**Kick-off: camera-guided weeding robot for greenhouse beds**

Growers of salad and herb seedlings lose hours a week to hand weeding between rows. They want a small robot that drives itself along the bed, finds the rows by camera and breaks up the soil crust while the weeds are still seedlings. We plan 20 robots a year.

**The bed.** Rows are 110 mm apart. Plants are up to 35 mm tall and 40 mm wide and must not be touched. Each pass should stir a strip at least 15 mm wide and 8 mm deep in two gaps at once; repeat passes are fine. Both ends of the bed have free ground for turning. People kneel beside the beds, so nothing on the robot may be able to cut a hand.

**Performance.** At least 0.1 m/s in loose soil, also up a 5 degree rise, and 1.5 hours per charge. The camera's line of sight must meet the soil at least 250 mm ahead of the body. The house is damp, 0 to 40 °C, with splashes from watering.

**Handling.** At most 5 kg. It must fit a crate 550 x 400 mm inside and pass under heating pipes 550 mm above the soil. It rides between houses in a van, with jolts up to 3 g.

**Safety.** An emergency stop to ISO 13850: releasing it must not restart the drives. Pressing it with 30 N must not tip the robot.

**Service.** A grower's mechanic must be able to change a failed drive without opening the electronics.

**Cost.** Aim for 1,800 dollars in parts and shop time per robot. We are a small builder of development machines. There is no money for moulds or dies, and one fitter assembles each robot with hand tools.

**Design reasoning**

## What the bed leaves free

With rows 110 mm apart and plants 40 mm wide, each gap has 70 mm of open soil. A robot that straddles two rows has three gaps to stand in: two outer ones to weed and a middle one for support. Everything above the rows must stay higher than 35 mm.

I expect about 4 kg, or 39 N. If loose soil resists with a third of the weight, the level takes 13 N and a 5 degree rise adds 3.4 N, so 16.5 N in all. In the van, 5 kg at 3 g gives 147 N on the wheels.

## Weeding with the wheels

A drawn hoe is the obvious tool. Two shares 20 mm wide and 8 mm deep, at an assumed 40 kPa, add 13 N and bring the pull to about 29 N. Two small gearmotors at their rated 0.73 N m give 22 N on a 65 mm radius. A hoe is also an edge near people's hands.

So the drive wheels do the work. Each is 130 mm across and 20 mm wide, with ten blunt lugs 9.5 mm high that break the crust and bury seedlings. The tracks are 222 mm apart, which leaves 24 mm or more between wheel and leaf. The price is a narrow strip, so a gap needs several passes.

## Three points on uneven soil

Four driven wheels would need two more gearmotors, and skid steering would drag all four sideways toward the plants. Two driven wheels and a rear caster always touch the ground and steer by speed difference.

The battery sits just behind the front axle. With the centre of mass about 66 mm behind that axle and the trailing caster 271 mm behind it, three quarters of the weight presses on the lugs.

The caster wheel is 90 x 24 mm with 50 mm of trail. Trailing, it stays in the middle gap with up to about 10 degrees of swing. When the robot reverses, it swings out over a row, so reversing is only for the bed's end.

## A motor above the leaves

The drive must fit between the wheel and the middle gap, over the plants. A motor lying along the axle needs nearly 40 mm for its can and encoder alone. I stand the motor upright on a 200:1 worm gearbox instead. Housing and lid are then 35 mm wide and clear firm soil by 46 mm, or 36.5 mm with the lugs fully sunk. On 120 mm wheels, lugs 8 mm deep would leave 33 mm, which is 2 mm too little for the tallest plants. The worm also holds the robot on a slope without a brake.

The housing is milled aluminium, because it must lead the motor's heat to the deck. The leg outside the wheel is aluminium too, so both grow alike.

## Torque at the wheel

On the rise each wheel must pull 16.5 N / 2, and the scraper may add 3 N. That makes (16.5 N / 2 + 3 N) x 0.065 m = 0.73 N m, which is all of the rated 0.73 N m. A robot of more than 4 kg goes over it, so a stronger gearmotor is needed. The controller limits motor current to about 1 A, which caps the torque at 1.5 N m. Even a 5.5 mm round shaft would see only 46 MPa at that torque, and the gearbox shaft is 6 mm with a flat at 5.5 mm.

With 28 rpm free and 2 N m at stall, 0.73 N m leaves 17.8 rpm, or 0.121 m/s.

## Holding the wheel on both sides

A van jolt puts 147 N x 0.76 / 2 = 56 N on a drive wheel. Overhung, its middle would sit 23 mm outside the gearbox, whose own bearings would carry all of that. I extend the stainless hub through the wheel into a sealed 6 x 13 x 5 bearing on the leg.

Two gearbox bearings and a third outside will not line up by themselves. The outer bearing's cap therefore floats 0.5 mm each way on its screws, centres itself on the hub and is tightened last.

Wet soil would fill the hollows between the lugs. A rubber blade behind each wheel reaches about 8 mm into them and bends over lugs and stones in either direction. The lugs pass 6 mm under the leg's flange, and whether stones jam there is to be tested.

## A camera that sees past the leaves

From roof height, 218 mm, a spot 287 mm ahead is seen at 37 degrees, and a 35 mm plant hides 46 mm of soil behind it. From a mast, with the camera looking 60 degrees down, it hides 20 mm. The middle of the camera's face sits 434 mm up and 500 mm from the soil along its axis.

The mast is 20 x 20 mm slotted profile. The 1.52 mm roof is too thin to hold it steady alone, so one M5 screw clamps the roof between the mast and a post that stands in a hole of the deck.

## Deck, cover and stop button

A flat 3.04 mm aluminium deck carries the drives, caster, battery and boards. The folded cover carries the mast, the switches and the drives' sockets. Six screws hold it, and ramps on the brackets and legs steer its skirt past the deck's edge. A fan draws air up through a filter in the deck, and the air leaves downward through another, so no air opening faces the sprinklers.

A stop button facing sideways at 165 mm height would tip the robot at about 39 N x 78 mm / (165 mm x 0.93) = 20 N, even with the caster trailing. Facing up on a pod beside the right wheel, with the caster in its worst position and the hand on the button's outer rim, it would tip the robot at 39 N x 46 mm / 52 mm = 35 N, and a 5 degree rise could use up that margin. So it faces up on the roof, above the front of the battery and beside the metal strap. A press downward there lands between the three wheels wherever the caster stands. A yellow label rings it on the black roof.

One contact of the button breaks the motor supply. The other drops a relay that only the start button can close again.

## Leads outside, so a drive can drop out

Motor and encoder leads leave the housing lids, run round the front and end in four sealed plugs on the right wall, with 3, 4, 5 and 6 poles so none can be swapped. Inside leads would be tidier, but a drive change would then mean lifting the cover. A clip under one cover screw holds them ahead of the lugs. They remain exposed to snags and need a guard, which isn't in the model yet.

## Twenty robots without moulds

A 4,000 dollar mould would add 200 dollars to each of the first year's robots, so every shape comes from stock, sheet or a printer.

- **Sheet:** cover, deck, fork and battery strap are laser cut 5052. The cover's open corners are sealed with silicone.
- **Bar and profile:** hubs, caster spindle and axle are turned 303 stainless. Swivel block, bearing caps, sleeve, spacers and mast post are turned 6061, and the caster wheel is turned acetal. Legs are sawn from angle and milled. The mast is sawn to length.
- **Plate:** housings are milled, with inside corners of at least 4.5 mm radius for a 9 mm cutter. Cover brackets are laser cut.
- **Prints:** wheels are solid PETG, laid flat so the lugs bend along the layers. Lids, scrapers, tray, mast foot and camera bracket are ASA.

Gearmotors, bearings, seals, camera, computer, battery and switches are bought.

## Building and repairing it

The fitter dresses the deck first. Each drive is built on the bench with its wheel and cap, pushed up onto two dowels and screwed from below. Then come caster, boards and battery, and last the cover with its mast.

To change a drive, the mechanic unplugs its leads, takes out the one cover screw that holds their clip, undoes four cap screws and four housing screws, and lowers the drive out. The cover stays on.

## Check against the brief

- **Plants untouched:** not shown. The housings clear 46 mm on firm soil and 46 - 9.5 = 36.5 mm with the lugs fully sunk. That is only 1.5 mm over the tallest plants, so bumps in the bed are to be tested. With the lugs sunk, the legs also hang below the leaf tops, 15 mm to their side, so the steering error must be worked out. The 130 mm wheels cost torque: at 4.6 kg the pull on the rise is 16.5 N x 4.6 / 4 = 19 N, and each wheel then needs (19 N / 2 + 3 N) x 0.065 m = 0.81 N m. That is over the rated 0.73 N m, and 5 kg needs 0.87 N m. The gearmotor must be rated for that, and the motors' heat on a long rise is to be tested. In reverse the caster also swings over a row, so reversing is kept to the bed's end.
- **Strip:** width met at 20 mm. The lugs are 9.5 mm high, but whether the weight presses them 8 mm in, and how many weeds die, is to be tested.
- **Nothing that cuts:** the lugs are blunt and the blades are rubber. The edges of cover, fork and legs must be brushed round by hand, so this is to be tested on each robot. The 6 mm between lugs and leg flange can catch a finger and must be guarded.
- **Speed:** 0.121 m/s on the rise by calculation, or 0.113 m/s at 4.6 kg, both at 11.1 V. Not met on a nearly empty pack: at 9 V even a 4 kg robot climbs at only about 0.085 m/s, so the stronger gearmotor must also be faster. Soil resistance and the 4 kg are assumed, and the lugs must pull over half the load they carry; to be tested.
- **Run time:** met with a new, warm pack. 11.1 V x 5 Ah / 25 W = 2.2 h. Whether a cold or aged one still gives the 68% needed is to be measured.
- **View ahead:** met, 287 mm.
- **Mass:** not shown. The estimate, 4 to 4.6 kg, ends only 8% under the limit; the parts' masses must be summed and the robot is to be weighed.
- **Crate and pipes:** met. About 456 x 325 mm with leads and trailing caster, and 478 mm high.
- **Heat and splashes:** to be tested. The pack refuses charge above 45 °C, so a robot parked in full sun may not charge. Lighter roof paint or shaded charging has to be agreed with the growers.
- **3 g jolts:** wheel and battery loads are low on paper. Even overhung, 56 N x 23 mm puts 79 MPa on a 5.5 mm shaft of C45, which yields above 300 MPa, and the battery pulls 11.5 N on its strap; mast and camera are to be tested.
- **Stop:** no restart on release, met by the circuit, to be proved on each robot with wheels lifted. Tipping met: the button's rim lies at least 27 mm inside the triangle of the three wheels, wherever the caster stands. On a 5 degree rise a vertical press on its top, 238 mm up, lands 238 mm x 0.087 = 21 mm further downhill, which is still inside. A leak at the button would reach the battery, so its seal belongs in the splash test. Its terminals hang 14 mm above the pack, and whether the thin roof keeps them off it under a hard blow is to be tested. The rest of ISO 13850 is still to be assessed.
- **Drive change:** met.
- **One fitter, hand tools:** not shown. Clinch nuts, standoffs and dowels need a press, so the sheet shop must fit them.
- **Cost:** not costed; parts and shop time must be priced against the 1,800 dollars. Mould-free parts, only two drives, and hubs, wheels and legs that fit either side serve it.

design.py (build123d, millimetres) builds the pieces and their assembly, and ends with product, the parts list, where each made piece names the folder of its shop programs. Its other words: bodies: what moves as one, the first standing still; joins: how the copies of a body hold; joints: a tree, each at 0 in the pose drawn; followers: pushed along until they touch; rolls: how it runs on the floor; cables: drawn only; order: each copy with the way it comes from, and how far; show: about six seconds of the product at work; along: threaded on before the wire is fixed; pushed: stays until it is moved on; digs: goes into the ground; in_place: wound, tied or threaded where it sits; limbs: a latch, tab or flap that bends as part of its piece; yearly: how many are made in a year; spec: the ratings, loads, sizes and flows of such a product; drives: what moves each axis. Part 1 of 3:

FILE: design.py
"""Camera-guided weeding robot for greenhouse beds: two lugged drive wheels, a rear caster and a camera mast."""
from math import atan2, cos, radians, sin, tan

from build123d import *


# The robot drives toward -y; its left side is +x.
LEFT, RIGHT = SIDES = (1, -1)
UP, DOWN, FORWARD, BACK = (0, 0, 1), (0, 0, -1), (0, -1, 0), (0, 1, 0)
CLEAR = {2.5: 2.9, 3: 3.4, 4: 4.5, 5: 5.5}  # clearance holes
PITCH = {2.5: 0.45, 3: 0.5, 4: 0.7, 5: 0.8, 8: 1.25}
CORE = {2.5: 2.05, 3: 2.5, 4: 3.3, 5: 4.2}  # tap drills
RUN_OUT = 3  # pitches of drilled hole under a blind thread
CLINCH = {3: (4.2, 6.3, 1.5), 4: (5.4, 7.9, 2)}  # self-clinching nuts: hole, body, height
B608, B686 = (8, 22, 7, 12.5), (6, 13, 5, 8.2)  # bearings: bore, outside, width, inner ring
DOWEL_D, DOWEL_L, DOWEL_SEAT_D, DOWEL_HOLE_D = 3, 8, 2.98, 3.03
DOWEL_SLOT, DOWEL_FREE_D = (3.6, 3.05), 3.2  # the second dowel only clocks its piece: in a slot of the leg, in a wider hole of the housing
LEAD_IN = 0.5
TIGHT, TIGHT_IN_PLASTIC, SEAL_TIGHT = 0.01, 0.12, 0.2  # interference of bearings and shaft seals
THIN, THICK = 1.52, 3.04  # sheet gauges

# Cover
WIDTH, LENGTH, STRAIGHT, REAR_WIDTH = 260, 340, 215, 128
SKIRT_Z, TOP_Z = 124, 218
COVER_R = THIN  # inside bend radius
SEAM = 0.2  # gap in the upright corners
BEAD_R, BEAD_L = 5, 68  # sealant inside these corners
COVER_SCREW_Z, SIDE_SCREW_YS = 131, (13, 204)
REAR_SCREW_X = 35
PLUG_YS, PLUG_Z, PLUG_HOLE = (122, 144, 166, 188), 160, 8.2  # M8 connectors of the drives, in the right wall
PLUG_SEAT, PLUG_END, SOCKET_TAIL = 10, 34, 12  # from the wall's outer face
PANEL_Z, START_X, ROCKER_X, JACK_X = 185, 0, -36, 36  # controls on the rear wall
BUTTON_HOLE, ROCKER_HOLE, JACK_HOLE = 16.2, (19.2, 12.9), 8.2
SOCKET_RING, BUTTON_RING, RING_SQUEEZE = (8, 1), (16, 2), 0.22  # O-rings under the flanges of these parts
ROCKER_BEZEL, ROCKER_BODY, ROCKER_GASKET_T, ROCKER_GASKET_GAP = (24, 18), (19, 12.7), 1, 0.8
LINER_T, LINER_INSET, LINER_NOTCH = 6, 8, (72, 68)  # foam under the roof keeps the sun's heat out of the bay
HOOK_AT = (-82, 24)

# Stop switch on the roof: a press on it lands between the three wheels, wherever the caster stands
STOP_AT, STOP_LABEL, STOP_ROOM_D = (-25, 105), (25, 45, 0.5), 26  # yellow label round its flange; hole in the liner for its nut

# Deck and what ties the cover to it
DECK_Z = 142
DECK_TOP = DECK_Z + THICK
DECK_GAP, COVER_PLAY = 2.5, 0.3  # from the cover's inside to the deck's edge, and to the brackets
DECK_INSET = THIN + DECK_GAP
RAMP_W, RAMP_ANGLE = 2.4, 30  # ramps on brackets and legs steer the skirt down from the deck's edge
RAMP_H = RAMP_W / tan(radians(RAMP_ANGLE))
EDGE_FOOT, EDGE_T, EDGE_LIP_T, EDGE_LIP_DROP, EDGE_SQUEEZE = 5.5, 2.4, 1.2, 2.6, 0.6  # lip seal on the deck's rim
BRACKET_L, BRACKET_W, BRACKET_H, BRACKET_HOLES, BRACKET_THREAD, LEDGE_T = 28, 9.53, 16, (15, 23), 8, 4

# Wheels; the x sizes are distances from the middle of the robot
AXLE_Y, AXLE_Z = 64, 65
WHEEL_X, WHEEL_D, WHEEL_W, LUGS, LUG_H, LUG_HOLLOW_R = 101, 130, 20, 10, 9.5, 18
DISH_D, WEB_T = 98, 6
WHEEL_PCD, SPIGOT_D = 24, 12

# Leg, from 4 x 1 1/4 x 1/4 inch angle
LEG_X, LEG_W, LEG_H, LEG_T = WIDTH / 2, 40, 101.6, 6.35
LEG_FLANGE, LEG_SKIM, REBATE, REBATE_GAP = 31.75, 0.35, 2, 0.8  # the flange is milled square to the leg
LEG_SCREWS = [(u, -w) for u in (-14, 14) for w in (14, 26)]  # along the flange, in from the outer face
LEG_HOLE_AT, LEG_SLOT_AT = LEG_DOWELS = [(-7, -20), (7, -20)]
CAP_SCREWS = [(u, v) for u in (-8, 8) for v in (-5, 5)]
CAP_HOLE_D, CAP_WASHER = 3.5, (2.7, 6, 0.5)  # the cap floats 0.5 each way until its screws are tightened

# Bearing cap: a closed cup for the 686 bearing and its lip seal, measured from the leg
CAP_D, CAP_T, CAP_FLOOR, CAP_SHOULDER, CAP_THREAD, RELIEF_D = 25, 12.5, 1.5, 2.5, 6, 11
CAP_SEAT_D, CAP_SEAL = B686[1] - TIGHT / 2, (8, 14, 4)
CAP_X = LEG_X - LEG_T
BEARING_X = CAP_X - CAP_SHOULDER - B686[2]

# Drive housing, about the axle; it is aluminium like the leg, so both grow alike and the motor's heat reaches the deck
HOUSING_X, HOUSING_DEPTH, HOUSING_FRONT, HOUSING_REAR, HOUSING_BELOW, NOSE_R, HEEL_R = 93, 31, 44, 22, 19, 32, 4
AXLE_DROP = DECK_Z - AXLE_Z
WALL, FLOOR_T, BOSS_D, CUTTER_R, HOUSING_EDGE = 3, 5, 9, 4.5, 0.8
EAR_L, EAR_T, EAR_R, EAR_HOLE = 11, 6, 4.1, 7  # the ears are screwed to the deck from below
LID_T, GASKET_T, GASKET_GAP, LID_COLLAR_D, LIP_W, LIP_H, LIP_PLAY, LID_THREAD = 3, 2, 1.4, 5.8, 1.5, 2.8, 0.3, 7
LID_PAD_H, LID_PAD_TOP = 5, 29  # the gearbox leaves no room for a screw at the heel, so the lid is thick up to here
LID_SCREWS = [(-39.5, 72.5), (17.5, 72.5), (17.5, 38), (-39.5, 20), (-22.3, -12.5)]
LID_GROMMETS = [(-30, 37), (-30, 47)]  # motor lead, encoder lead
LEAD_D = 3.2
LID_GROMMET = (3, 6, 9, LID_T)  # bore, groove, flange, panel
TIE_W, TIE_T, TIE_HEAD, TIE_INSIDE = 2.5, 1, (3.5, 4.5), 1.5  # a tie on each lead bears on its grommet inside the lid and takes the pull
CLIP_BORE, CLIP_W, CLIP_T, CLIP_TAB_T, CLIP_RISE = 7.8, 9, 1.5, 1, 15  # a P-clip on the right wall keeps the four leads ahead of the lugs
RIM_X = HOUSING_X - HOUSING_DEPTH
LID_X, GASKET_X = RIM_X - GASKET_GAP, RIM_X - GASKET_T / 2
EAR_US = (-HOUSING_FRONT - EAR_HOLE, HOUSING_REAR + EAR_HOLE)
HOUSING_SCREWS = [(u, -w) for u in EAR_US for w in (6, HOUSING_DEPTH - 6)]
HOUSING_DOWELS = [(u, -HOUSING_DEPTH / 2) for u in EAR_US]
HOUSING_REAMED = ((HOUSING_DOWELS[:1], DOWEL_HOLE_D), (HOUSING_DOWELS[1:], DOWEL_FREE_D))
SEAL, SHAFT_HOLE_D, SINK_D = (10, 16, 4), 11, 6.8  # radial shaft seal: shaft, outside, width

# Worm gearmotor of the 370 size
GEARBOX_W, GEARBOX_BELOW, GEARBOX_ABOVE, GEARBOX_T = 32, 15, 31, 21.5
CAN_D, CAN_L, ENCODER_L = 24.4, 31, 9
SHAFT_D, SHAFT_L, SHAFT_FLAT = 6, 18, 5.5
MOTOR_HOLES, MOTOR_THREAD = [(u, v) for u in (-9, 9) for v in (-9, 24)], 7
MOTOR_X = HOUSING_X - FLOOR_T
# On 11.1 V it runs free at 28 rpm and would stall at 2 N m; the bridge's 1 A limit sets the peak.
RATED_TORQUE, PEAK_TORQUE, WHEEL_RPM = 0.73, 1.5, 19  # N m at the wheel; speed in loose soil at 0.62 N m, 0.13 m/s

# Hub, measured from the inner face of its flange
FLANGE_D, FLANGE_T, TRACK_L, SPIGOT_L, NECK_D = 34, 7, 5.5, 8, CAP_SEAL[0]
HUB_X = WHEEL_X - FLANGE_T
HUB_BORE_D, HUB_BORE_L, HUB_DRILL_D, HUB_DRILL_L, SET_SCREW_L = SHAFT_D + 0.02, 18, 5.8, 19, 12
STUB_D, STUB_FLOAT = B686[0] - 0.01, 0.5  # the stub slides in its bearing, so only the gearbox locates the hub endwise
STUB_Z, STUB_L = BEARING_X - STUB_FLOAT - HUB_X, B686[2] + STUB_FLOAT

# Scraper behind each wheel; its rubber blade points a little below the axle, so it wipes the hollows and trails over lugs and stones either way, at about 3 N
SCRAPER_X, SCRAPER_Y, SCRAPER_POST, SCRAPER_FOOT_Z = WHEEL_X + WHEEL_W / 2, 159, 16, 97
BLADE_Y, BLADE_Z, BLADE_SLOPE, BLADE_L, BLADE_T = 143, 103, 36, 31, 5  # where it leaves the jaws, and its free length
BLADE_GRIP, BLADE_SLOT, JAW_T, BLADE_SCREW, BLADE_PILOT_D, BLADE_HOLE_D = 14, 4.4, 3, (2.9, 13), 2.3, 3.6
SCRAPER_HEAD, SCRAPER_SCREW_YS = (35, 6), (14, 28)  # behind the post, screwed from below

# Caster
SWIVEL_Y, TRAIL, SWIVEL_ANGLE = 285, 50, -60
CASTER_D, CASTER_W, CASTER_CROWN, CASTER_DISH_D, CASTER_HUB_W = 90, 24, 8, 66, 20
CROWN_Z, CROWN_L, FORK_INSIDE, FORK_R, FORK_END_R, CROWN_SCREW_Y = 104, 36, 36, 4, 11, 10
AXLE_BELOW_CROWN = CROWN_Z - CASTER_D / 2
BLOCK_D, BLOCK_FLANGE_D, BLOCK_FLANGE_T, BLOCK_BELOW, BLOCK_ABOVE, BLOCK_PCD, SHOULDER_D = 30, 50, 6, 30, 8, 40, 19
SPINDLE_HEAD_D, SPINDLE_HEAD_T, PILOT_L, SPINDLE_L, SPINDLE_THREAD = 30, 6, 2.5, 65, 14
JOURNAL_D = B608[0] - 0.02  # spindle and axle slide through bearings that are already pressed in
END_FLOAT = 0.3  # of the caster wheel in its fork
SPACER_D, SPACER_BORE, SPACER_L = 12, 8.2, (FORK_INSIDE - CASTER_HUB_W - END_FLOAT) / 2
SWIVEL_FLOAT = 0.2  # the upper bearing stands off its shoulder, so the locknut clamps only the inner rings
SLEEVE_L = BLOCK_BELOW + BLOCK_ABOVE - 2 * B608[2] + SWIVEL_FLOAT
COLLAR_Z = DECK_Z - BLOCK_BELOW - CROWN_Z
AXLE_THREAD = 10

# Mast, 20 x 20 slotted profile with 6 mm slots
MAST_Y, MAST, MAST_TOP = 19, 20, 411
SLOT_W, SLOT_LIP, SLOT_ROOM, SLOT_KNEE, SLOT_DEPTH, MAST_CORE, MAST_R = 6.2, 1.8, 11, 3.4, 6.1, 4.2, 1.5
FOOT_L, FOOT_W, FOOT_T, FOOT_H, FOOT_SCREW_X = 62, 28, 5, 36, 22.5
CLAMP_Z, FOOT_HOLE_Z, FOOT_HOLE_D = 25, 11, 4
CLAMP_BOSS_D, CLAMP_BOSS_T, SOCKET_PLAY = 10, 0.8, 0.4
GUTTER, DRAIN = 1.5, (5, 2)  # the slots drain round the socket's bottom and out over the roof
FOOT_NUT = (8.75, 10.4, 11, 6.5)  # blind clinch nut: hole, body, length, thread
MAST_L, MAST_THREAD = MAST_TOP - TOP_Z, 15  # the mast ends on the closed roof
USB_D, USB_ENTRY, USB_GROMMET = 4, (-20, 52), (3.8, 15, 20, THIN - 0.3)  # the hole passes a USB-C plug
STRIP_Z, STRIP_L, STRIP_T = 295, 45, 1.2  # cover over the USB lead in the rear slot

# Post under the mast: it clamps the roof against the mast and stands in a hole of the deck
POST_D, POST_L, POST_BORE, POST_TOP = 18, TOP_Z - THIN - DECK_TOP, 9.5, 12
POST_PILOT_D, POST_PILOT_L, POST_TAPER, POST_PLAY = 14, 7, (1.4, 3.5), 0.4
POST_RING, POST_RECESS = (8, 1.5), (11, 1.15)  # O-ring round the screw's hole

# Camera, standing on end, and its bracket
CAMERA_AT, CAMERA_TILT, CAMERA_L, CAMERA_W, CAMERA_SCREWS = (0, -30.5, 445), 30, 90, 25, (-22.5, 22.5)
GLASS_T, GLASS_RIM = 1, 1
ARM_TIP, ARM_ROOT, ARM_REACH, TAB_T, TAB_L, CRADLE = 8, 10.5, 34, 7, 35, 42
TAB_SCREW_ZS, USB_X, USB_BACK, CAMERA_GRIP = (-9, -26), -4, 7.5, 5
USB_SHELL, USB_BODY, USB_TAIL, PLUG_ROOM = (8.3, 2.5, 6.6), (12, 6.5, 22), 6, 0.75  # straight USB Type-C plug

# Battery, boards and fan
BATTERY, BATTERY_Y = (138, 46, 26), 125
TRAY_WALL, TRAY_FLOOR, TRAY_H, TRAY_PLAY, TRAY_EAR = 2.5, 3, 14, 0.5, 10
TRAY_SCREWS = [(x, y) for x in (-77.5, 77.5) for y in (-15, 15)]
STRAP_W, STRAP_INSIDE, STRAP_FOOT, STRAP_SCREW_Y, CUSHION_T, CUSHION_GAP = 20, 54, 17, 39, 5, 3.5
STRAP_H = TRAY_FLOOR + BATTERY[2] + CUSHION_GAP
STANDOFF_D, STANDOFF_L, PCB_T = 4.2, 10, 1.6
PCB_Z = DECK_Z + STANDOFF_L
BOARD, BOARD_R, BOARD_AT, BOARD_HOLE_D = (112, 84), 3, (-35, 215), 3.2
BOARD_HOLES = [(x, y) for x in (-52, 52) for y in (-38, 38)]
# Sockets on the controller board, each of another family: reference, place of pin 1, pin pitch; the pins run along +x
SOCKETS = {"battery": ("J1", 36, -31, 4.2), "cover": ("J2", -39, -33, 3), "computer": ("J3", 22, 35, 3.96), "fan": ("J4", -50, -25, 2.5)}
LINK_PORT = (-54, 5, 5)  # USB socket of the microcontroller module
COMPUTER, COMPUTER_AT = (56, 85), (53, 238)
COMPUTER_HOLES = [(x, y) for x in (-24.5, 24.5) for y in (-19, 39)]  # Raspberry Pi pattern, 49 x 58
USB_PORT, USB2_X, POWER_PORT, HEADER_AT = (-1, -44.5, 6), -19, (-29, 31.3, 3.2), (24.5, 10)
FAN, FAN_T, FAN_BORE, AIR_HOLE_D = 50, 15, 47, 45
FAN_AT, OUTLET_AT = (0, 54), (53, 248)  # air comes in ahead of the battery and leaves under the computer
FAN_HOLES = [(x, y) for x in (-20, 20) for y in (-20, 20)]
GUARD_T, GUARD_WEB, GUARD_SLOT, GUARD_SLOT_RS = 0.8, 2, 3, (13, 17.5, 22)  # the guard keeps the slack leads out of the fan
FILTER_T, FILTER_PAD_T, FILTER_CAP_T, FILTER_HOOK = 3, 3, 1.5, (0.6, 14)

STANDING = (Align.CENTER, Align.CENTER, Align.MIN)
HANGING = (Align.CENTER, Align.CENTER, Align.MAX)


def at(x, y, z, way=UP, across=None):
    """A place whose z axis points along way."""
    return Location(Plane((x, y, z), z_dir=way, x_dir=across or ((0, 1, 0) if abs(way[0]) > 0.5 else (1, 0, 0))))


def on_axle(side, x):
    """A place on the wheel axle: z points outward, y up."""
    return at(side * x, AXLE_Y, AXLE_Z, (side, 0, 0), (0, side, 0))


def circle_of(pcd):
    return [(pcd / 2 * cos(radians(a)), pcd / 2 * sin(radians(a))) for a in (45, 135, 225, 315)]


def shifted(origin, spots):
    return [(origin[0] + x, origin[1] + y) for x, y in spots]


def plan(inset=0.0):
    """Corners of the body's outline, anticlockwise from the front right."""
    slope = (WIDTH - REAR_WIDTH) / 2 / (LENGTH - STRAIGHT)
    turn = atan2(slope, 1)
    side, knee = WIDTH / 2 - inset, STRAIGHT - inset * tan(turn / 2)
    rear = side - slope * (LENGTH - inset - knee)
    return [(-side, inset), (side, inset), (side, knee), (rear, LENGTH - inset), (-rear, LENGTH - inset), (-side, knee)]


def turned(*outline):
    """Adds a body of revolution about z, from (radius, z) corners."""
    with BuildSketch(Plane.XZ) as section:
        Polygon(*outline, align=None)
    revolve(section.sketch, Axis.Z)


def bore(d, depth, point=False):
    """Cuts a hole down from each current location, with or without the drill's point."""
    Cylinder(d / 2, depth, align=HANGING, mode=Mode.SUBTRACT)
    if point:
        with Locations((0, 0, -depth)):
            Cone(0, d / 2, d / 2 / tan(radians(59)), align=HANGING, mode=Mode.SUBTRACT)


def blind_thread(d, depth):
    bore(d, depth)
    bore(CORE[d], depth + RUN_OUT * PITCH[d], point=True)


def lead_in(d, size=LEAD_IN):
    Cone(d / 2, d / 2 + size, size, align=HANGING, mode=Mode.SUBTRACT)


def bent_strip(corners, thickness, radius):
    """Section of a strip with square bends whose middle line runs through the corners."""
    with BuildSketch() as section:
        with BuildLine():
            FilletPolyline(*corners, radius=radius + thickness / 2)
        trace(line_width=thickness)
    return section.sketch


# ---------------------------------------------------------------- body

# Each cover bracket: z points out through the wall, y up
BRACKET_INSET = THIN + COVER_PLAY
SIDE_BRACKETS = [at(s * (WIDTH / 2 - BRACKET_INSET), y, DECK_Z, (s, 0, 0), (0, s, 0)) for s in SIDES for y in SIDE_SCREW_YS]
REAR_BRACKETS = [at(s * REAR_SCREW_X, LENGTH - BRACKET_INSET, DECK_Z, BACK, (-1, 0, 0)) for s in SIDES]
BRACKET_PLACES = SIDE_BRACKETS + REAR_BRACKETS
COVER_SCREW_PLACES = [p * Pos(0, COVER_SCREW_Z - DECK_Z, BRACKET_INSET) for p in BRACKET_PLACES]
CLIP_PLACE = COVER_SCREW_PLACES[2]  # under the front screw of the right wall
CLIP_EYE = (0, CLIP_RISE, CLIP_BORE / 2 + CLIP_T)
PLUG_PLACES = [at(-WIDTH / 2, y, PLUG_Z, (-1, 0, 0)) for y in PLUG_YS]  # left motor, left encoder, right motor, right encoder
START_PLACE, ROCKER_PLACE, JACK_PLACE = (at(x, LENGTH, PANEL_Z, BACK) for x in (START_X, ROCKER_X, JACK_X))
STOP_PLACE = at(*STOP_AT, TOP_Z)
FOOT_SCREWS = [(s * FOOT_SCREW_X, MAST_Y) for s in SIDES]
ROOF_HOLES = ((FOOT_SCREWS, FOOT_NUT[0]), ([(0, MAST_Y)], CLEAR[5]), ([USB_ENTRY], USB_GROMMET[1]), ([STOP_AT], BUTTON_HOLE))
WALL_HOLES = ((COVER_SCREW_PLACES, CLEAR[3]), (PLUG_PLACES, PLUG_HOLE), ([START_PLACE], BUTTON_HOLE), ([JACK_PLACE], JACK_HOLE))


def cover_walls():
    """For each wall: start and end of its bend on the flat top, and how far it runs on past each of them."""
    top, inside = plan(COVER_R + THIN), plan(THIN)
    walls = []
    for k in range(len(top)):
        a, b = Vector(top[k]), Vector(top[(k + 1) % len(top)])
        along = (b - a).normalized()
        before = (a - Vector(inside[k])).dot(along) - SEAM
        after = (Vector(inside[(k + 1) % len(top)]) - b).dot(along) - SEAM
        if k == 0:  # the front wall laps the edges of the side walls
            before = after = COVER_R + THIN
        walls.append((a, b, before, after))
    return walls


def make_cover():
    setback, height = COVER_R + THIN, TOP_Z - SKIRT_Z
    with BuildPart() as cover:
        with BuildSketch():
            Polygon(*plan(setback), align=None)
        extrude(amount=-THIN)
        for a, b, before, after in cover_walls():
            along = (b - a).normalized()
            across = Plane(a - Vector(0, 0, setback), x_dir=(along.Y, -along.X, 0), z_dir=-along)
            with BuildSketch(across):
                Circle(setback)
                Circle(COVER_R, mode=Mode.SUBTRACT)
                Rectangle(setback, setback, align=Align.MIN, mode=Mode.INTERSECT)
            extrude(amount=-(b - a).length)
            with BuildSketch(across.offset(before)):
                with Locations((COVER_R, 0)):
                    Rectangle(THIN, height - setback, align=(Align.MIN, Align.MAX))
            extrude(amount=-(before + (b - a).length + after))
        for spots, d in ROOF_HOLES:
            with Locations(*spots):
                bore(d, THIN)
        for places, d in WALL_HOLES:
            with Locations(*[Pos(0, 0, -TOP_Z) * p for p in places]):
                bore(d, THIN + 1)
        with Locations(Pos(0, 0, -TOP_Z) * ROCKER_PLACE):
            Box(*ROCKER_HOLE, THIN + 1, align=HANGING, mode=Mode.SUBTRACT)
    return cover.part


def make_roof_liner():
    with BuildPart() as liner:
        with BuildSketch():
            Polygon(*plan(LINER_INSET), align=None)
            Rectangle(*LINER_NOTCH, align=(Align.CENTER, Align.MIN), mode=Mode.SUBTRACT)
            with Locations(STOP_AT):
                Circle(STOP_ROOM_D / 2, mode=Mode.SUBTRACT)
        extrude(amount=-LINER_T)
    return liner.part


def corner(k):
    """Place of a corner inside the cover, with x halving it, and half its angle."""
    spots = [Vector(p) for p in plan(THIN)]
    one, other = ((spots[(k + e) % len(spots)] - spots[k]).normalized() for e in (-1, 1))
    return at(spots[k].X, spots[k].Y, TOP_Z - THIN, UP, one + other), one.get_angle(other) / 2


def make_bead(half_angle):
    with BuildPart() as bead:
        with BuildSketch():
            with BuildLine():
                arc = CenterArc((0, 0), BEAD_R, -half_angle, 2 * half_angle)
                Polyline(arc @ 1, (0, 0), arc @ 0)
            make_face()
        extrude(amount=BEAD_L, dir=DOWN)
        fillet(bead.edges().group_by(Axis.Z)[-1].filter_by(GeomType.LINE), COVER_R)
    return bead.part


def over_drive(x, spots):
    """Places on the deck over holes in a leg or housing, left side first."""
    return [(s * (x + w), AXLE_Y + u) for s in SIDES for u, w in spots]


DECK_BRACKET_HOLES = [tuple((p * Pos(0, 0, -w)).position)[:2] for p in BRACKET_PLACES for w in BRACKET_HOLES]
DECK_LEG_HOLES, DECK_HOUSING_HOLES = over_drive(LEG_X, LEG_SCREWS), over_drive(HOUSING_X, HOUSING_SCREWS)
DECK_DOWELS = over_drive(HOUSING_X, HOUSING_DOWELS) + over_drive(LEG_X, LEG_DOWELS)
DECK_SCRAPER_HOLES = [(s * SCRAPER_X, SCRAPER_Y + y) for s in SIDES for y in SCRAPER_SCREW_YS]
DECK_BLOCK_HOLES = shifted((0, SWIVEL_Y), circle_of(BLOCK_PCD))
DECK_TRAY_HOLES = shifted((0, BATTERY_Y), TRAY_SCREWS)
DECK_STRAP_HOLES = [(0, BATTERY_Y + e * STRAP_SCREW_Y) for e in (-1, 1)]
DECK_BOARD_HOLES, DECK_COMPUTER_HOLES = shifted(BOARD_AT, BOARD_HOLES), shifted(COMPUTER_AT, COMPUTER_HOLES)
DECK_FAN_HOLES, DECK_OUTLET_HOLES = shifted(FAN_AT, FAN_HOLES), shifted(OUTLET_AT, FAN_HOLES)
DECK_TAPPED = DECK_TRAY_HOLES + DECK_STRAP_HOLES + DECK_OUTLET_HOLES
DECK_DRILLED = ((DECK_BOARD_HOLES + DECK_COMPUTER_HOLES, STANDOFF_D), (DECK_HOUSING_HOLES, CLINCH[3][0]), (DECK_SCRAPER_HOLES, CLINCH[4][0]))


def deck_blank():
    """The deck's outline with its clearance holes and air ways."""
    with BuildSketch() as blank:
        Polygon(*plan(DECK_INSET), align=None)
        for spots, d in ((DECK_BRACKET_HOLES + DECK_FAN_HOLES, CLEAR[3]), (DECK_LEG_HOLES + DECK_BLOCK_HOLES, CLEAR[4]),
                         ([(0, MAST_Y)], POST_PILOT_D + POST_PLAY), ([(0, SWIVEL_Y)], BLOCK_D + 0.3), ([FAN_AT, OUTLET_AT], AIR_HOLE_D)):
            with Locations(*spots):
                Circle(d / 2, mode=Mode.SUBTRACT)
    return blank.sketch


def make_deck():
    with BuildPart() as deck:
        extrude(deck_blank(), amount=THICK)
        for spots, d in ((DECK_DOWELS, DOWEL_SEAT_D), (DECK_TAPPED, 3), *DECK_DRILLED):
            with Locations(*[(x, y, THICK) for x, y in spots]):
                bore(d, THICK)
    return deck.part


def plan_at(inset, z):
    with BuildSketch(Plane.XY.offset(z)) as outline:
        Polygon(*plan(inset), align=None)
    return outline.sketch


def make_edge_gasket():
    """Its foot sticks to the top of the deck; its lip slopes down and outward, so the skirt slides over it and folds it in."""
    tip = THIN - EDGE_SQUEEZE
    with BuildPart() as gasket:
        loft([plan_at(tip, -EDGE_LIP_DROP), plan_at(DECK_INSET, EDGE_T)], ruled=True)
        loft([plan_at(tip + EDGE_LIP_T, -EDGE_LIP_DROP), plan_at(DECK_INSET, 0)], ruled=True, mode=Mode.SUBTRACT)
        extrude(plan_at(DECK_INSET + EDGE_FOOT, 0), amount=EDGE_T, mode=Mode.SUBTRACT)
    return gasket.part


def bracket_outline(ledge):
    """A bracket from the side, as (height, way out); the skirt comes to rest on the ledge of the rear ones."""
    skirt = SKIRT_Z - DECK_Z
    low = [(skirt, 0), (skirt, BRACKET_INSET), (skirt - LEDGE_T, BRACKET_INSET), (skirt - LEDGE_T, -BRACKET_L)] if ledge else [(-BRACKET_H, 0), (-BRACKET_H, -BRACKET_L)]
    with BuildSketch() as outline:
        Polygon((0, -BRACKET_L), (0, -RAMP_W), (-RAMP_H, 0), *low, align=None)
    return outline.sketch


def cover_bracket(ledge):
    with BuildPart() as bracket:
        extrude(Plane.YZ * bracket_outline(ledge), amount=BRACKET_W / 2, both=True)
        with Locations((0, COVER_SCREW_Z - DECK_Z, 0)):
            blind_thread(3, BRACKET_THREAD)
        with Locations(*[at(0, 0, -w, BACK) for w in BRACKET_HOLES]):
            blind_thread(3, BRACKET_THREAD)
    return bracket.part


def make_cover_bracket():
    return cover_bracket(ledge=False)


def make_rear_bracket():
    return cover_bracket(ledge=True)


# ---------------------------------------------------------------- wheel drives

def make_wheel():
    with BuildPart() as wheel:
        with BuildSketch() as outline:
            Circle(WHEEL_D / 2)
            with PolarLocations(WHEEL_D / 2 - LUG_H + LUG_HOLLOW_R, LUGS, start_angle=180 / LUGS):
                Circle(LUG_HOLLOW_R, mode=Mode.SUBTRACT)
            fillet([v for v in outline.vertices() if Vector(v).length > WHEEL_D / 2 - 1 and abs(v.Y) > 1], 1)
        extrude(amount=WHEEL_W)
        with Locations((0, 0, WHEEL_W)):
            bore(DISH_D, WHEEL_W - WEB_T)
            lead_in(DISH_D, 1)
        fillet([e for e in wheel.edges().filter_by(GeomType.CIRCLE) if abs(e.center().Z - WEB_T) < 0.01], 4)
        with Locations(at(0, 0, 0, DOWN)):
            bore(SPIGOT_D + 0.2, WEB_T)
            lead_in(SPIGOT_D + 0.2)
        with Locations(*[(x, y, WEB_T) for x, y in circle_of(WHEEL_PCD)]):
            bore(CLEAR[4], WEB_T)
    return wheel.part


def hub_outline():
    """Seal track, flange, wheel spigot, neck and bearing stub, as (radius, z)."""
    track, flange, spigot, neck, stub = SEAL[0] / 2, FLANGE_D / 2, SPIGOT_D / 2, NECK_D / 2, STUB_D / 2
    step, end = FLANGE_T + SPIGOT_L, STUB_Z + STUB_L
    return [(track - 0.4, -TRACK_L), (track, 1 - TRACK_L), (track, 0), (flange - LEAD_IN, 0), (flange, LEAD_IN),
            (flange, FLANGE_T - LEAD_IN), (flange - LEAD_IN, FLANGE_T), (spigot, FLANGE_T), (spigot, step - LEAD_IN), (spigot - LEAD_IN, step),
            (neck, step), (neck, STUB_Z - 1), (neck - 0.4, STUB_Z), (stub, STUB_Z), (stub, end - 0.4), (stub - 0.4, end)]


def make_hub():
    with BuildPart() as hub:
        turned((0, -TRACK_L), *hub_outline(), (0, STUB_Z + STUB_L))
        with Locations(at(0, 0, -TRACK_L, DOWN)):
            bore(HUB_BORE_D, HUB_BORE_L)
            bore(HUB_DRILL_D, HUB_DRILL_L, point=True)
            lead_in(HUB_BORE_D, 0.3)
        with Locations(*[(x, y, FLANGE_T) for x, y in circle_of(WHEEL_PCD)]):
            bore(4, FLANGE_T)
        with Locations(at(0, -FLANGE_D / 2, FLANGE_T / 2, FORWARD)):
            bore(4, FLANGE_D / 2)
    return hub.part


def make_leg():
    with BuildPart() as leg:
        with Locations((0, AXLE_DROP, 0)):
            Box(LEG_W, LEG_H - LEG_SKIM, LEG_T, align=(Align.CENTER, Align.MAX, Align.MAX))
            Box(LEG_W, LEG_T - LEG_SKIM, LEG_FLANGE, align=(Align.CENTER, Align.MAX, Align.MAX))
        skirt = AXLE_DROP - (DECK_Z - SKIRT_Z + REBATE_GAP)
        with BuildSketch(Plane.YZ):  # the cover's skirt slides down the ramp into this rebate, flush with the leg
            Polygon((skirt, 0), (skirt, -REBATE), (AXLE_DROP - RAMP_H, -REBATE), (AXLE_DROP, -REBATE - RAMP_W), (AXLE_DROP, 0), align=None)
        extrude(amount=LEG_W / 2, both=True, mode=Mode.SUBTRACT)
        with Locations(*CAP_SCREWS):
            bore(CAP_HOLE_D, LEG_T)
        for spots, d in ((LEG_SCREWS, 4), ([LEG_HOLE_AT], DOWEL_HOLE_D)):
            with Locations(*[at(u, AXLE_DROP, w, BACK) for u, w in spots]):
                bore(d, LEG_T)
        with BuildSketch(Plane.XZ.offset(-AXLE_DROP)), Locations(LEG_SLOT_AT):
            SlotOverall(*DOWEL_SLOT)
        extrude(amount=LEG_T, mode=Mode.SUBTRACT)
    return leg.part


def make_bearing_cap():
    with BuildPart() as cap:
        Cylinder(CAP_D / 2, CAP_T, align=HANGING)
        chamfer(cap.edges().filter_by(GeomType.CIRCLE), LEAD_IN)
        with Locations(at(0, 0, -CAP_T, DOWN)):
            bore(RELIEF_D, CAP_T - CAP_FLOOR)
            bore(CAP_SEAT_D, CAP_T - CAP_SHOULDER)
            bore(CAP_SEAL[1], CAP_SEAL[2])
            lead_in(CAP_SEAL[1])
            with Locations((0, 0, -CAP_SEAL[2])):
                lead_in(CAP_SEAT_D, 0.3)
        with Locations(*CAP_SCREWS):
            blind_thread(2.5, CAP_THREAD)
    return cap.part


def housing_outline(inset=0.0):
    with BuildSketch() as outline:
        with Locations((inset - HOUSING_FRONT, inset - HOUSING_BELOW)):
            Rectangle(HOUSING_FRONT + HOUSING_REAR - 2 * inset, HOUSING_BELOW + AXLE_DROP - 2 * inset, align=Align.MIN)
        fillet(outline.vertices().group_by(Axis.Y)[0].sort_by(Axis.X)[0], NOSE_R - inset)
        fillet(outline.vertices().group_by(Axis.Y)[0].sort_by(Axis.X)[-1], CUTTER_R - inset + WALL if inset else HEEL_R)
    return outline.sketch


def housing_with_ears():
    with BuildSketch() as outline:
        add(housing_outline())
        with Locations((-HOUSING_FRONT - EAR_L, AXLE_DROP - EAR_T)):
            Rectangle(HOUSING_FRONT + HOUSING_REAR + 2 * EAR_L, EAR_T, align=Align.MIN)
        fillet(outline.vertices().group_by(Axis.Y)[-2].sort_by(Axis.X)[1:3], EAR_R)
    return outline.sketch


def housing_room(inset=0.0):
    """The housing's opening, between its walls and screw bosses."""
    with BuildSketch() as room:
        add(housing_outline(WALL + inset))
        with Locations(*LID_SCREWS):
            Circle(BOSS_D / 2 + inset, mode=Mode.SUBTRACT)
        offset(amount=inset - CUTTER_R)
        offset(amount=CUTTER_R - inset)
    return room.sketch


def housing(side):
    with BuildPart() as case:
        extrude(housing_with_ears(), amount=-HOUSING_DEPTH)
        chamfer(case.edges().group_by(Axis.Z)[-1], HOUSING_EDGE)
        extrude(Pos(0, 0, -FLOOR_T) * housing_room(), amount=-HOUSING_DEPTH, mode=Mode.SUBTRACT)
        bore(SHAFT_HOLE_D, FLOOR_T)
        with Locations(at(0, 0, -FLOOR_T, DOWN)):
            bore(SEAL[1], SEAL[2])
            lead_in(SEAL[1])
        with Locations(*MOTOR_HOLES):
            CounterSinkHole(CLEAR[3] / 2, SINK_D / 2, FLOOR_T, counter_sink_angle=90)
        with Locations(*[at(u, v, -HOUSING_DEPTH, DOWN) for u, v in LID_SCREWS]):
            blind_thread(3, LID_THREAD)
        for spots, d in ((HOUSING_SCREWS, CLEAR[3]), *HOUSING_REAMED):
            with Locations(*[at(u, AXLE_DROP, w, BACK) for u, w in spots]):
                bore(d, EAR_T + 1)
        if side == RIGHT:
            mirror(about=Plane.YZ, mode=Mode.REPLACE)
    return case.part


def make_left_housing():
    return housing(LEFT)


def make_right_housing():
    return housing(RIGHT)


def lid(side):
    with BuildPart() as plate:
        extrude(housing_outline(), amount=-LID_T)
        chamfer(plate.edges().group_by(Axis.Z)[0], 1.2)
        with BuildSketch():  # the lip centres the lid and backs the gasket
            add(housing_room(LIP_PLAY))
            add(housing_room(LIP_PLAY + LIP_W), mode=Mode.SUBTRACT)
        extrude(amount=LIP_H)
        with BuildSketch():  # the pad keeps the heel down on the gasket
            add(housing_room(LIP_PLAY))
            split(bisect_by=Plane.XZ.offset(-LID_PAD_TOP))
        extrude(amount=LID_PAD_H)
        chamfer(plate.edges().group_by(Axis.Z)[-1], LEAD_IN)
        with Locations(*LID_SCREWS):  # the screws seat on these collars, which set the gasket's squeeze
            Cylinder(LID_COLLAR_D / 2, GASKET_GAP, align=STANDING)
            Hole(CLEAR[3] / 2)
        with Locations(*LID_GROMMETS):
            bore(LID_GROMMET[1], LID_T)
        if side == RIGHT:
            mirror(about=Plane.YZ, mode=Mode.REPLACE)
    return plate.part


def make_left_lid():
    return lid(LEFT)


def make_right_lid():
    return lid(RIGHT)


def make_lid_gasket():
    with BuildPart() as gasket:
        with BuildSketch():
            add(housing_outline())
            add(housing_room(), mode=Mode.SUBTRACT)
            with Locations(*LID_SCREWS):
                Circle(LID_COLLAR_D / 2, mode=Mode.SUBTRACT)
        extrude(amount=GASKET_T)
    return gasket.part


# The blade in its scraper: the origin lies between the jaws' ends, y runs up into the slot, z toward the upper jaw
BLADE_PLACE = Pos(0, BLADE_Y - SCRAPER_Y, BLADE_Z - DECK_Z) * Rot(BLADE_SLOPE, 0, 0)
BLADE_SCREW_PLACE = BLADE_PLACE * Pos(0, BLADE_GRIP / 2, BLADE_SLOT / 2 + JAW_T)


def make_scraper():
    post, (head_l, head_t), slope = SCRAPER_POST / 2, SCRAPER_HEAD, tan(radians(BLADE_SLOPE))
    foot = SCRAPER_FOOT_Z - DECK_Z
    _, y, z = (BLADE_PLACE * Pos(0, 0, BLADE_SLOT / 2 + JAW_T)).position
    with BuildPart() as scraper:
        with BuildSketch(Plane.YZ) as side:
            Polygon((head_l, 0), (-post, 0), (-post, z - (post + y) * slope), (y, z), (y + (z - foot) * slope, foot),
                    (post, foot), (post, -head_t), (head_l, -head_t), align=None)
            fillet([v for v in side.vertices() if v.X < post + 1], 2)
        extrude(amount=WHEEL_W / 2, both=True)
        with Locations(BLADE_PLACE):
            Box(WHEEL_W, 2 * BLADE_GRIP, BLADE_SLOT, mode=Mode.SUBTRACT)
        with Locations(BLADE_SCREW_PLACE):
            bore(CLEAR[3], JAW_T)
            bore(BLADE_PILOT_D, BLADE_SCREW[1] + 1)
        with Locations(*[(0, y) for y in SCRAPER_SCREW_YS]):
            bore(CLEAR[4], head_t)
    return scraper.part


def make_scraper_blade():
    with BuildPart() as blade:
        with BuildSketch():
            with Locations((0, (BLADE_GRIP - BLADE_L) / 2)):
                RectangleRounded(WHEEL_W, BLADE_GRIP + BLADE_L, 1)
            with Locations((0, BLADE_GRIP / 2)):
                Circle(BLADE_HOLE_D / 2, mode=Mode.SUBTRACT)
        extrude(amount=BLADE_T / 2, both=True)
    return blade.part


# ---------------------------------------------------------------- caster

def make_swivel_block():
    with BuildPart() as block:
        with Locations((0, 0, -BLOCK_BELOW)):
            Cylinder(BLOCK_D / 2, BLOCK_BELOW + BLOCK_ABOVE, align=STANDING)
        Cylinder(BLOCK_FLANGE_D / 2, BLOCK_FLANGE_T, align=HANGING)
        rims = block.edges().filter_by(GeomType.CIRCLE)
        chamfer([e for e in rims if e.radius > BLOCK_D / 2 + 1] + [rims.sort_by(Axis.Z)[0], rims.sort_by(Axis.Z)[-1]], LEAD_IN)
        with Locations(at(0, 0, BLOCK_ABOVE), at(0, 0, -BLOCK_BELOW, DOWN)):
            bore(SHOULDER_D, BLOCK_BELOW)
            bore(B608[1] - TIGHT, B608[2])
            lead_in(B608[1] - TIGHT)
        with Locations(*circle_of(BLOCK_PCD)):
            bore(4, BLOCK_FLANGE_T)
    return block.part


def spindle_outline():
    """Pilot, head, collar, journal and M8 end, as (radius, z)."""
    pin, head, collar = JOURNAL_D / 2, SPINDLE_HEAD_D / 2, SPACER_D / 2
    return [(pin - LEAD_IN, -PILOT_L), (pin, LEAD_IN - PILOT_L), (pin, 0), (head - LEAD_IN, 0), (head, LEAD_IN), (head, SPINDLE_HEAD_T - LEAD_IN),
            (head - LEAD_IN, SPINDLE_HEAD_T), (collar, SPINDLE_HEAD_T), (collar, COLLAR_Z), (pin, COLLAR_Z), (pin, SPINDLE_L - 0.9), (pin - 0.9, SPINDLE_L)]


def make_spindle():
    with BuildPart() as spindle:
        turned((0, -PILOT_L), *spindle_outline(), (0, SPINDLE_L))
        with Locations(*[(0, e * CROWN_SCREW_Y, SPINDLE_HEAD_T) for e in (-1, 1)]):
            bore(4, SPINDLE_HEAD_T)
    return spindle.part


def distance_tube(length):
    with BuildPart() as tube:
        Cylinder(SPACER_D / 2, length, align=STANDING)
        Hole(SPACER_BORE / 2)
        chamfer(tube.edges().filter_by(GeomType.CIRCLE), 0.3)
    return tube.part


def make_sleeve():
    return distance_tube(SLEEVE_L)


def make_spacer():
    return distance_tube(SPACER_L)


def fork_cheek():
    """One side of the fork below its bend, as (trail, height) from the top of the crown."""
    root = -(FORK_R + THICK)
    with BuildSketch() as cheek:
        heel, toe = (-CROWN_L / 2, root - 14), (CROWN_L / 2, root - 8)
        with BuildLine():
            start, end = (Vector(TRAIL, -AXLE_BELOW_CROWN) + Vector(FORK_END_R, 0).rotate(Axis.Z, a) for a in (235, 40))
            Polyline(end, toe, (CROWN_L / 2, root), (-CROWN_L / 2, root), heel, start)
            ThreePointArc(start, (TRAIL + FORK_END_R, -AXLE_BELOW_CROWN), end)
        make_face()
        with Locations((TRAIL, -AXLE_BELOW_CROWN)):
            Circle(CLEAR[5] / 2, mode=Mode.SUBTRACT)
    return cheek.sketch


def make_fork():
    half, root = (FORK_INSIDE + THICK) / 2, -(FORK_R + THICK)
    with BuildPart() as fork:
        crown = bent_strip([(-half, root - 1), (-half, -THICK / 2), (half, -THICK / 2), (half, root - 1)], THICK, FORK_R)
        extrude(Plane.XZ * crown, amount=CROWN_L / 2, both=True)
        for side in SIDES:
            extrude(Plane.YZ.offset(side * half) * fork_cheek(), amount=THICK / 2, both=True)
        bore(B608[0] + 0.2, THICK)
        with Locations((0, -CROWN_SCREW_Y), (0, CROWN_SCREW_Y)):
            bore(CLEAR[4], THICK)
    return fork.part


def make_caster_axle():
    with BuildPart() as axle:
        Cylinder(JOURNAL_D / 2, FORK_INSIDE, align=STANDING)
        chamfer(axle.edges().filter_by(GeomType.CIRCLE), 0.3)
        with Locations(at(0, 0, FORK_INSIDE), at(0, 0, 0, DOWN)):
            blind_thread(5, AXLE_THREAD)
    return axle.part


def make_caster_wheel():
    dish = (CASTER_W - CASTER_HUB_W) / 2
    with BuildPart() as wheel:
        Cylinder(CASTER_D / 2, CASTER_W)
        fillet(wheel.edges().filter_by(GeomType.CIRCLE), CASTER_CROWN)
        with Locations(at(0, 0, CASTER_W / 2), at(0, 0, -CASTER_W / 2, DOWN)):
            Cone(CASTER_DISH_D / 2 - dish, CASTER_DISH_D / 2, dish, align=HANGING, mode=Mode.SUBTRACT)
            bore(SHOULDER_D, CASTER_W)
            with Locations((0, 0, -dish)):
                bore(B608[1] - TIGHT_IN_PLASTIC, B608[2])
                lead_in(B608[1] - TIGHT_IN_PLASTIC)
    return wheel.part


# ---------------------------------------------------------------- mast

def slot_outline():
    face, floor = MAST / 2, SLOT_ROOM / 2 - (SLOT_DEPTH - SLOT_KNEE)
    half = [(SLOT_W / 2, face), (SLOT_W / 2, face - SLOT_LIP), (SLOT_ROOM / 2, face - SLOT_LIP), (SLOT_ROOM / 2, face - SLOT_KNEE), (floor, face - SLOT_DEPTH)]
    return [(-x, y) for x, y in half] + half[::-1]


def make_mast():
    with BuildPart() as mast:
        with BuildSketch():
            RectangleRounded(MAST, MAST, MAST_R)
            with PolarLocations(0, 4):
                Polygon(*slot_outline(), align=None, mode=Mode.SUBTRACT)
            Circle(MAST_CORE / 2, mode=Mode.SUBTRACT)
        extrude(amount=MAST_L)
        with Locations(at(0, 0, 0, DOWN)):
            bore(5, MAST_THREAD)
    return mast.part


def make_mast_foot():
    socket = MAST + SOCKET_PLAY
    with BuildPart() as foot:
        with BuildSketch():
            RectangleRounded(FOOT_L, FOOT_W, 5)
        extrude(amount=FOOT_T)
        fillet(foot.edges().group_by(Axis.Z)[-1], 1)
        with BuildSketch():
            RectangleRounded(FOOT_W, FOOT_W, 2.5)
        extrude(amount=FOOT_H)
        fillet(foot.edges().group_by(Axis.Z)[-1], 1.5)
        # the clamp screw draws the mast against the socket's front wall
        with Locations((0, SOCKET_PLAY / 2)):
            Box(socket, socket, FOOT_H, align=STANDING, mode=Mode.SUBTRACT)
        chamfer(foot.faces().sort_by(Axis.Z)[-1].inner_wires()[0].edges(), LEAD_IN)
        chamfer(foot.faces().sort_by(Axis.Z)[0].inner_wires()[0].edges(), GUTTER)
        Box(DRAIN[0], FOOT_W, DRAIN[1], align=(Align.CENTER, Align.MIN, Align.MIN), mode=Mode.SUBTRACT)
        with Locations(at(0, -FOOT_W / 2, CLAMP_Z, FORWARD)):
            Cone(CLAMP_BOSS_D / 2 + CLAMP_BOSS_T, CLAMP_BOSS_D / 2, CLAMP_BOSS_T, align=STANDING)
        with Locations(*[(s * FOOT_SCREW_X, 0, FOOT_T) for s in SIDES]):
            bore(CLEAR[5], FOOT_T)
        for z, d in ((CLAMP_Z, CLEAR[5]), (FOOT_HOLE_Z, FOOT_HOLE_D)):
            with Locations(at(0, -FOOT_W / 2 - CLAMP_BOSS_T, z, FORWARD)):
                bore(d, FOOT_W / 2)
    return foot.part


def post_outline():
    """Tapered pilot, shoulder and body, as (radius, z) from the shoulder."""
    pilot, body, (narrower, taper) = POST_PILOT_D / 2, POST_D / 2, POST_TAPER
    return [(pilot - narrower, -POST_PILOT_L), (pilot, taper - POST_PILOT_L), (pilot, 0), (body - 0.3, 0), (body, 0.3), (body, POST_L - 0.3), (body - 0.3, POST_L)]


def make_mast_post():
    with BuildPart() as post:
        turned((0, -POST_PILOT_L), *post_outline(), (0, POST_L))
        with Locations(at(0, 0, -POST_PILOT_L, DOWN)):
            bore(POST_BORE, POST_PILOT_L + POST_L - POST_TOP)
        with Locations((0, 0, POST_L)):
            bore(CLEAR[5], POST_TOP)
            bore(*POST_RECESS)
    return post.part


# The camera's own axes: y runs down its length, z out of its back
CAMERA_PLACE = Pos(CAMERA_AT) * Rot(-CAMERA_TILT, 0, 0)
BRACKET_PLACE = Pos(0, MAST_Y, MAST_TOP)
CAMERA_PORT = CAMERA_PLACE * at(USB_X, CAMERA_L / 2, USB_BACK, BACK)


def by_camera(along, back):
    """A point beside the camera, as (y, z) from the top of the mast."""
    return tuple((CAMERA_PLACE * Pos(0, along, back)).position - BRACKET_PLACE.position)[1:]

def make_camera_bracket():
    seat, end, rear = CAMERA_W / 2, CAMERA_L / 2 + 0.3, MAST / 2 + TAB_T
    tip, root = by_camera(-ARM_REACH + 8, seat + ARM_TIP), by_camera(CRADLE, seat + ARM_ROOT)
    shoulder = (rear, tip[1] - (rear - tip[0]) * tan(radians(CAMERA_TILT)))
    with BuildPart() as bracket:
        with BuildSketch(Plane.YZ) as side:
            Polygon((-MAST / 2, 0), (MAST / 2, 0), (MAST / 2, -TAB_L), (rear, -TAB_L), shoulder, root, tip, by_camera(-ARM_REACH, seat + ARM_TIP / 2),
                    by_camera(-ARM_REACH, seat), by_camera(CRADLE, seat), by_camera(CRADLE, 1 - seat), align=None)
            fillet(side.vertices().sort_by(Axis.X)[:3] + side.vertices().group_by(Axis.X)[-1], 1.8)
        extrude(amount=MAST / 2, both=True)
        with BuildSketch(Plane(BRACKET_PLACE.inverse() * CAMERA_PLACE).offset(seat)):  # cradle for the camera's round end
            SlotOverall(2 * end, CAMERA_W + 0.6, rotation=90)
        extrude(amount=-CAMERA_W - 2, mode=Mode.SUBTRACT)
        with Locations(BRACKET_PLACE.inverse() * CAMERA_PORT):  # the USB plug goes in from behind, down this channel
            Box(USB_BODY[0] + 2 * PLUG_ROOM, USB_BODY[1] + 2 * PLUG_ROOM, CAMERA_L, mode=Mode.SUBTRACT)
        with Locations(*[BRACKET_PLACE.inverse() * CAMERA_PLACE * Pos(0, y, seat + ARM_ROOT) for y in CAMERA_SCREWS]):
            CounterBoreHole(CLEAR[3] / 2, 3.1, ARM_ROOT - CAMERA_GRIP, ARM_ROOT + 1)
        with Locations(*[at(0, rear, z, BACK) for z in TAB_SCREW_ZS]):
            bore(CLEAR[5], TAB_T)
    return bracket.part


# ---------------------------------------------------------------- battery mount and controller

def make_battery_tray():
    room = (BATTERY[0] + 2 * TRAY_PLAY, BATTERY[1] + 2 * TRAY_PLAY)
    with BuildPart() as tray:
        with BuildSketch():
            RectangleRounded(room[0] + 2 * (TRAY_WALL + TRAY_EAR), room[1] + 2 * TRAY_WALL, 4)
        extrude(amount=TRAY_FLOOR)
        with BuildSketch(Plane.XY.offset(TRAY_FLOOR)):
            RectangleRounded(room[0] + 2 * TRAY_WALL, room[1] + 2 * TRAY_WALL, 3)
            RectangleRounded(*room, 1, mode=Mode.SUBTRACT)
        extrude(amount=TRAY_H - TRAY_FLOOR)
        chamfer(tray.faces().sort_by(Axis.Z)[-1].inner_wires()[0].edges(), 0.8)
        with BuildSketch(), GridLocations(44, 0, 3, 1):
            RectangleRounded(34, 30, 5)
        extrude(amount=TRAY_FLOOR, mode=Mode.SUBTRACT)
        with Locations(*[(x, y, TRAY_FLOOR) for x, y in TRAY_SCREWS]):
            bore(CLEAR[3], TRAY_FLOOR)
    return tray.part


def make_battery_strap():
    half, top = (STRAP_INSIDE + THIN) / 2, STRAP_H + THIN / 2
    with BuildPart() as strap:
        hat = bent_strip([(-half - STRAP_FOOT, THIN / 2), (-half, THIN / 2), (-half, top), (half, top), (half, THIN / 2), (half + STRAP_FOOT, THIN / 2)], THIN, THIN)
        extrude(Plane.YZ * hat, amount=STRAP_W / 2, both=True)
        with Locations((0, -STRAP_SCREW_Y, THIN), (0, STRAP_SCREW_Y, THIN)):
            bore(CLEAR[3], THIN)
    return strap.part


def make_battery_pad():
    with BuildPart() as pad:
        with BuildSketch():
            RectangleRounded(STRAP_W, BATTERY[1] - 6, 2)
        extrude(amount=-CUSHION_T)
    return pad.part


def make_controller_board():
    with BuildPart() as board:
        with BuildSketch():
            RectangleRounded(*BOARD, BOARD_R)
            with Locations(*BOARD_HOLES):
                Circle(BOARD_HOLE_D / 2, mode=Mode.SUBTRACT)
        extrude(amount=PCB_T)
    return board.part


# ---------------------------------------------------------------- bought parts

KEYS = {2.5: (2, 1.5), 3: (2.5, 2), 4: (3, 2.5), 5: (4, 3)}  # hexagon sockets of cap screws, and of the others
CAP_HEADS, BUTTON_HEADS = {2.5: 4.5, 3: 5.5, 4: 7, 5: 8.5}, {2.5: (4.7, 1.4), 3: (5.7, 1.65), 4: (7.6, 2.2), 5: (9.5, 2.75)}


def make_screw(standard, d, length):
    with BuildPart() as screw:
        turned((0, 0), (0, -length), (0.38 * d, -length), (d / 2, 0.12 * d - length), (d / 2, 0))
        top, key = 0, KEYS[d][1]
        if standard == "ISO4762":
            top, key = d, KEYS[d][0]
            Cylinder(CAP_HEADS[d] / 2, d, align=STANDING)
            chamfer(screw.edges().sort_by(Axis.Z)[-1], d / 10)
        elif standard == "ISO7380":
            head, top = BUTTON_HEADS[d]
            with BuildSketch(Plane.XZ):
                with BuildLine():
                    Polyline((0.25 * head, top), (0, top), (0, 0), (head / 2, 0), (head / 2, 0.15 * top))
                    RadiusArc((head / 2, 0.15 * top), (0.25 * head, top), -0.6 * head)
                make_face()
            revolve(axis=Axis.Z)
        elif standard == "ISO10642":
            Cone(d / 2, 1.12 * d, 0.62 * d, align=HANGING)
        else:
            key = d / 2
        with BuildSketch(Plane.XY.offset(top)):
            RegularPolygon(key / 2, 6, major_radius=False)
        extrude(amount=-0.42 * d, mode=Mode.SUBTRACT)
    return screw.part


def make_tapping_screw(d, length):
    with BuildPart() as screw:
        turned((0, -length), (0.1 * d, -length), (d / 2, 0.8 * d - length), (d / 2, 0), (0.95 * d, 0), (0.95 * d, 0.48 * d), (0.62 * d, 0.83 * d), (0, 0.83 * d))
        with Locations((0, 0, 0.83 * d)), PolarLocations(0, 2, angular_range=180):
            Box(d, 0.6, 1.4, align=HANGING, mode=Mode.SUBTRACT)
    return screw.part


def make_o_ring(inside, cord):
    with BuildPart() as ring:
        Torus((inside + cord) / 2, cord / 2)
    return ring.part


def make_ring(inside, outside, height, align=STANDING):
    with BuildPart() as ring:
        Cylinder(outside / 2, height, align=align)
        Cylinder(inside / 2, height, align=align, mode=Mode.SUBTRACT)
    return ring.part


def make_inner_ring(shaft, outside, width, land):
    with BuildPart() as ring:
        add(make_ring(shaft, land, width))
        with Locations((0, 0, width / 2)):  # raceway
            Torus(land / 2 + 0.7, 1.03, mode=Mode.SUBTRACT)
    return ring.part


def make_outer_ring(shaft, outside, width, land):
    with BuildPart() as ring:
        add(make_ring(land + 0.5, outside, width))
        with Locations((0, 0, width / 2)):  # the row of balls
            Torus(land / 2 + 0.7, 1)
        chamfer(ring.edges().filter_by(GeomType.CIRCLE).group_by(SortBy.RADIUS)[-1], 0.3)
    return ring.part


def make_nut(d, flats, height, collar=0.0):
    with BuildPart() as nut:
        with BuildSketch():
            RegularPolygon(flats / 2, 6, major_radius=False)
        extrude(amount=height)
        if collar:
            Cylinder(flats / 2 - 0.4, height + collar, align=STANDING)
        Hole(d / 2)
    return nut.part


def make_dowel():
    with BuildPart() as dowel:
        Cylinder(DOWEL_D / 2, DOWEL_L, align=STANDING)
        chamfer(dowel.edges().filter_by(GeomType.CIRCLE), 0.3)
    return dowel.part


def make_slot_nut():
    wing, tip = SLOT_ROOM / 2 - 0.5, SLOT_DEPTH - 0.9
    half = [(SLOT_W / 2 - 0.2, -0.6), (SLOT_W / 2 - 0.2, -SLOT_LIP), (wing, -SLOT_LIP), (wing, -SLOT_KNEE), (wing - tip + SLOT_KNEE, -tip)]
    with BuildPart() as nut:
        with BuildSketch(Plane.XZ):
            Polygon(*half[::-1], *[(-x, z) for x, z in half], align=None)
        extrude(amount=5, both=True)
        Hole(5 / 2)
    return nut.part


def make_grommet(inside, groove, flange, panel):
    with BuildPart() as grommet:
        turned((inside / 2, -panel - 1.5), (flange / 2 - 0.7, -panel - 1.5), (flange / 2, -panel), (groove / 2, -panel),
               (groove / 2, 0), (flange / 2, 0), (flange / 2 - 0.7, 1.5), (inside / 2, 1.5))
    return grommet.part


def make_clinch_nut(d):
    hole, body, height = CLINCH[d]
    with BuildPart() as nut:
        turned((d / 2, -0.9), (hole / 2, -0.9), (hole / 2, 0), (body / 2, 0), (body / 2, height), (d / 2, height))
    return nut.part


def make_blind_nut():
    hole, body, length, depth = FOOT_NUT
    with BuildPart() as nut:
        turned((2.5, -1.4), (hole / 2, -1.4), (hole / 2, 0), (body / 2, 0), (body / 2, 2), (3.7, 2), (3.7, length), (0, length), (0, depth), (2.5, depth))
    return nut.part


def make_slot_cover():
    edge = SLOT_W / 2
    half = [(edge, 0), (edge, -SLOT_LIP), (edge + 0.6, -SLOT_LIP), (edge + 0.6, -SLOT_LIP - 0.3), (edge - 0.2, -SLOT_LIP - 1.4), (edge - 0.7, -SLOT_LIP - 1.4), (edge - 0.7, -STRIP_T)]
    with BuildPart() as strip:
        with BuildSketch():
            Polygon(*half[::-1], *[(-x, y) for x, y in half], align=None)
        extrude(amount=STRIP_L)
    return strip.part


def ring_recess(inside, cord):
    """Cuts the recess for an O-ring under a panel part's flange."""
    add(make_ring(inside, inside + 2.6 * cord, cord * (1 - RING_SQUEEZE)), mode=Mode.SUBTRACT)


def make_drive_socket():
    """M8 circular socket to IEC 61076-2-104."""
    with BuildPart() as socket:
        turned((0, -SOCKET_TAIL), (3, -SOCKET_TAIL), (3, -9), (4, -9), (4, 0), (5, 0), (5, PLUG_SEAT), (4, PLUG_SEAT), (4, 3), (0, 3))
        with BuildSketch():
            RegularPolygon(6.5, 6, major_radius=False)
        extrude(amount=2.5)
        ring_recess(*SOCKET_RING)
    return socket.part


def make_drive_plug():
    with BuildPart() as plug:
        turned((0, 4), (4, 4), (4, PLUG_SEAT), (4.8, PLUG_SEAT), (4.8, 16), (4.3, 16), (4.3, 26), (2.5, PLUG_END), (0, PLUG_END))
    return plug.part


def make_shaft_seal(size):
    """Its lip points to -z, which is fitted toward the soil."""
    shaft, outside, width = size[0] / 2, (size[1] + SEAL_TIGHT) / 2, size[2]
    with BuildPart() as seal:
        turned((outside, 0), (outside, -width), (outside - 1, -width), (outside - 1, -1), (shaft + 1.2, -1), (shaft + 1.2, 0.6 - width),
               (shaft + 0.4, 0.6 - width), (shaft - 0.15, 1.4 - width), (shaft + 0.4, -1.2), (shaft + 0.6, 0))
    return seal.part


CAN_Z, MOTOR_TAIL = -CAN_D / 2 - 0.3, GEARBOX_ABOVE + CAN_L
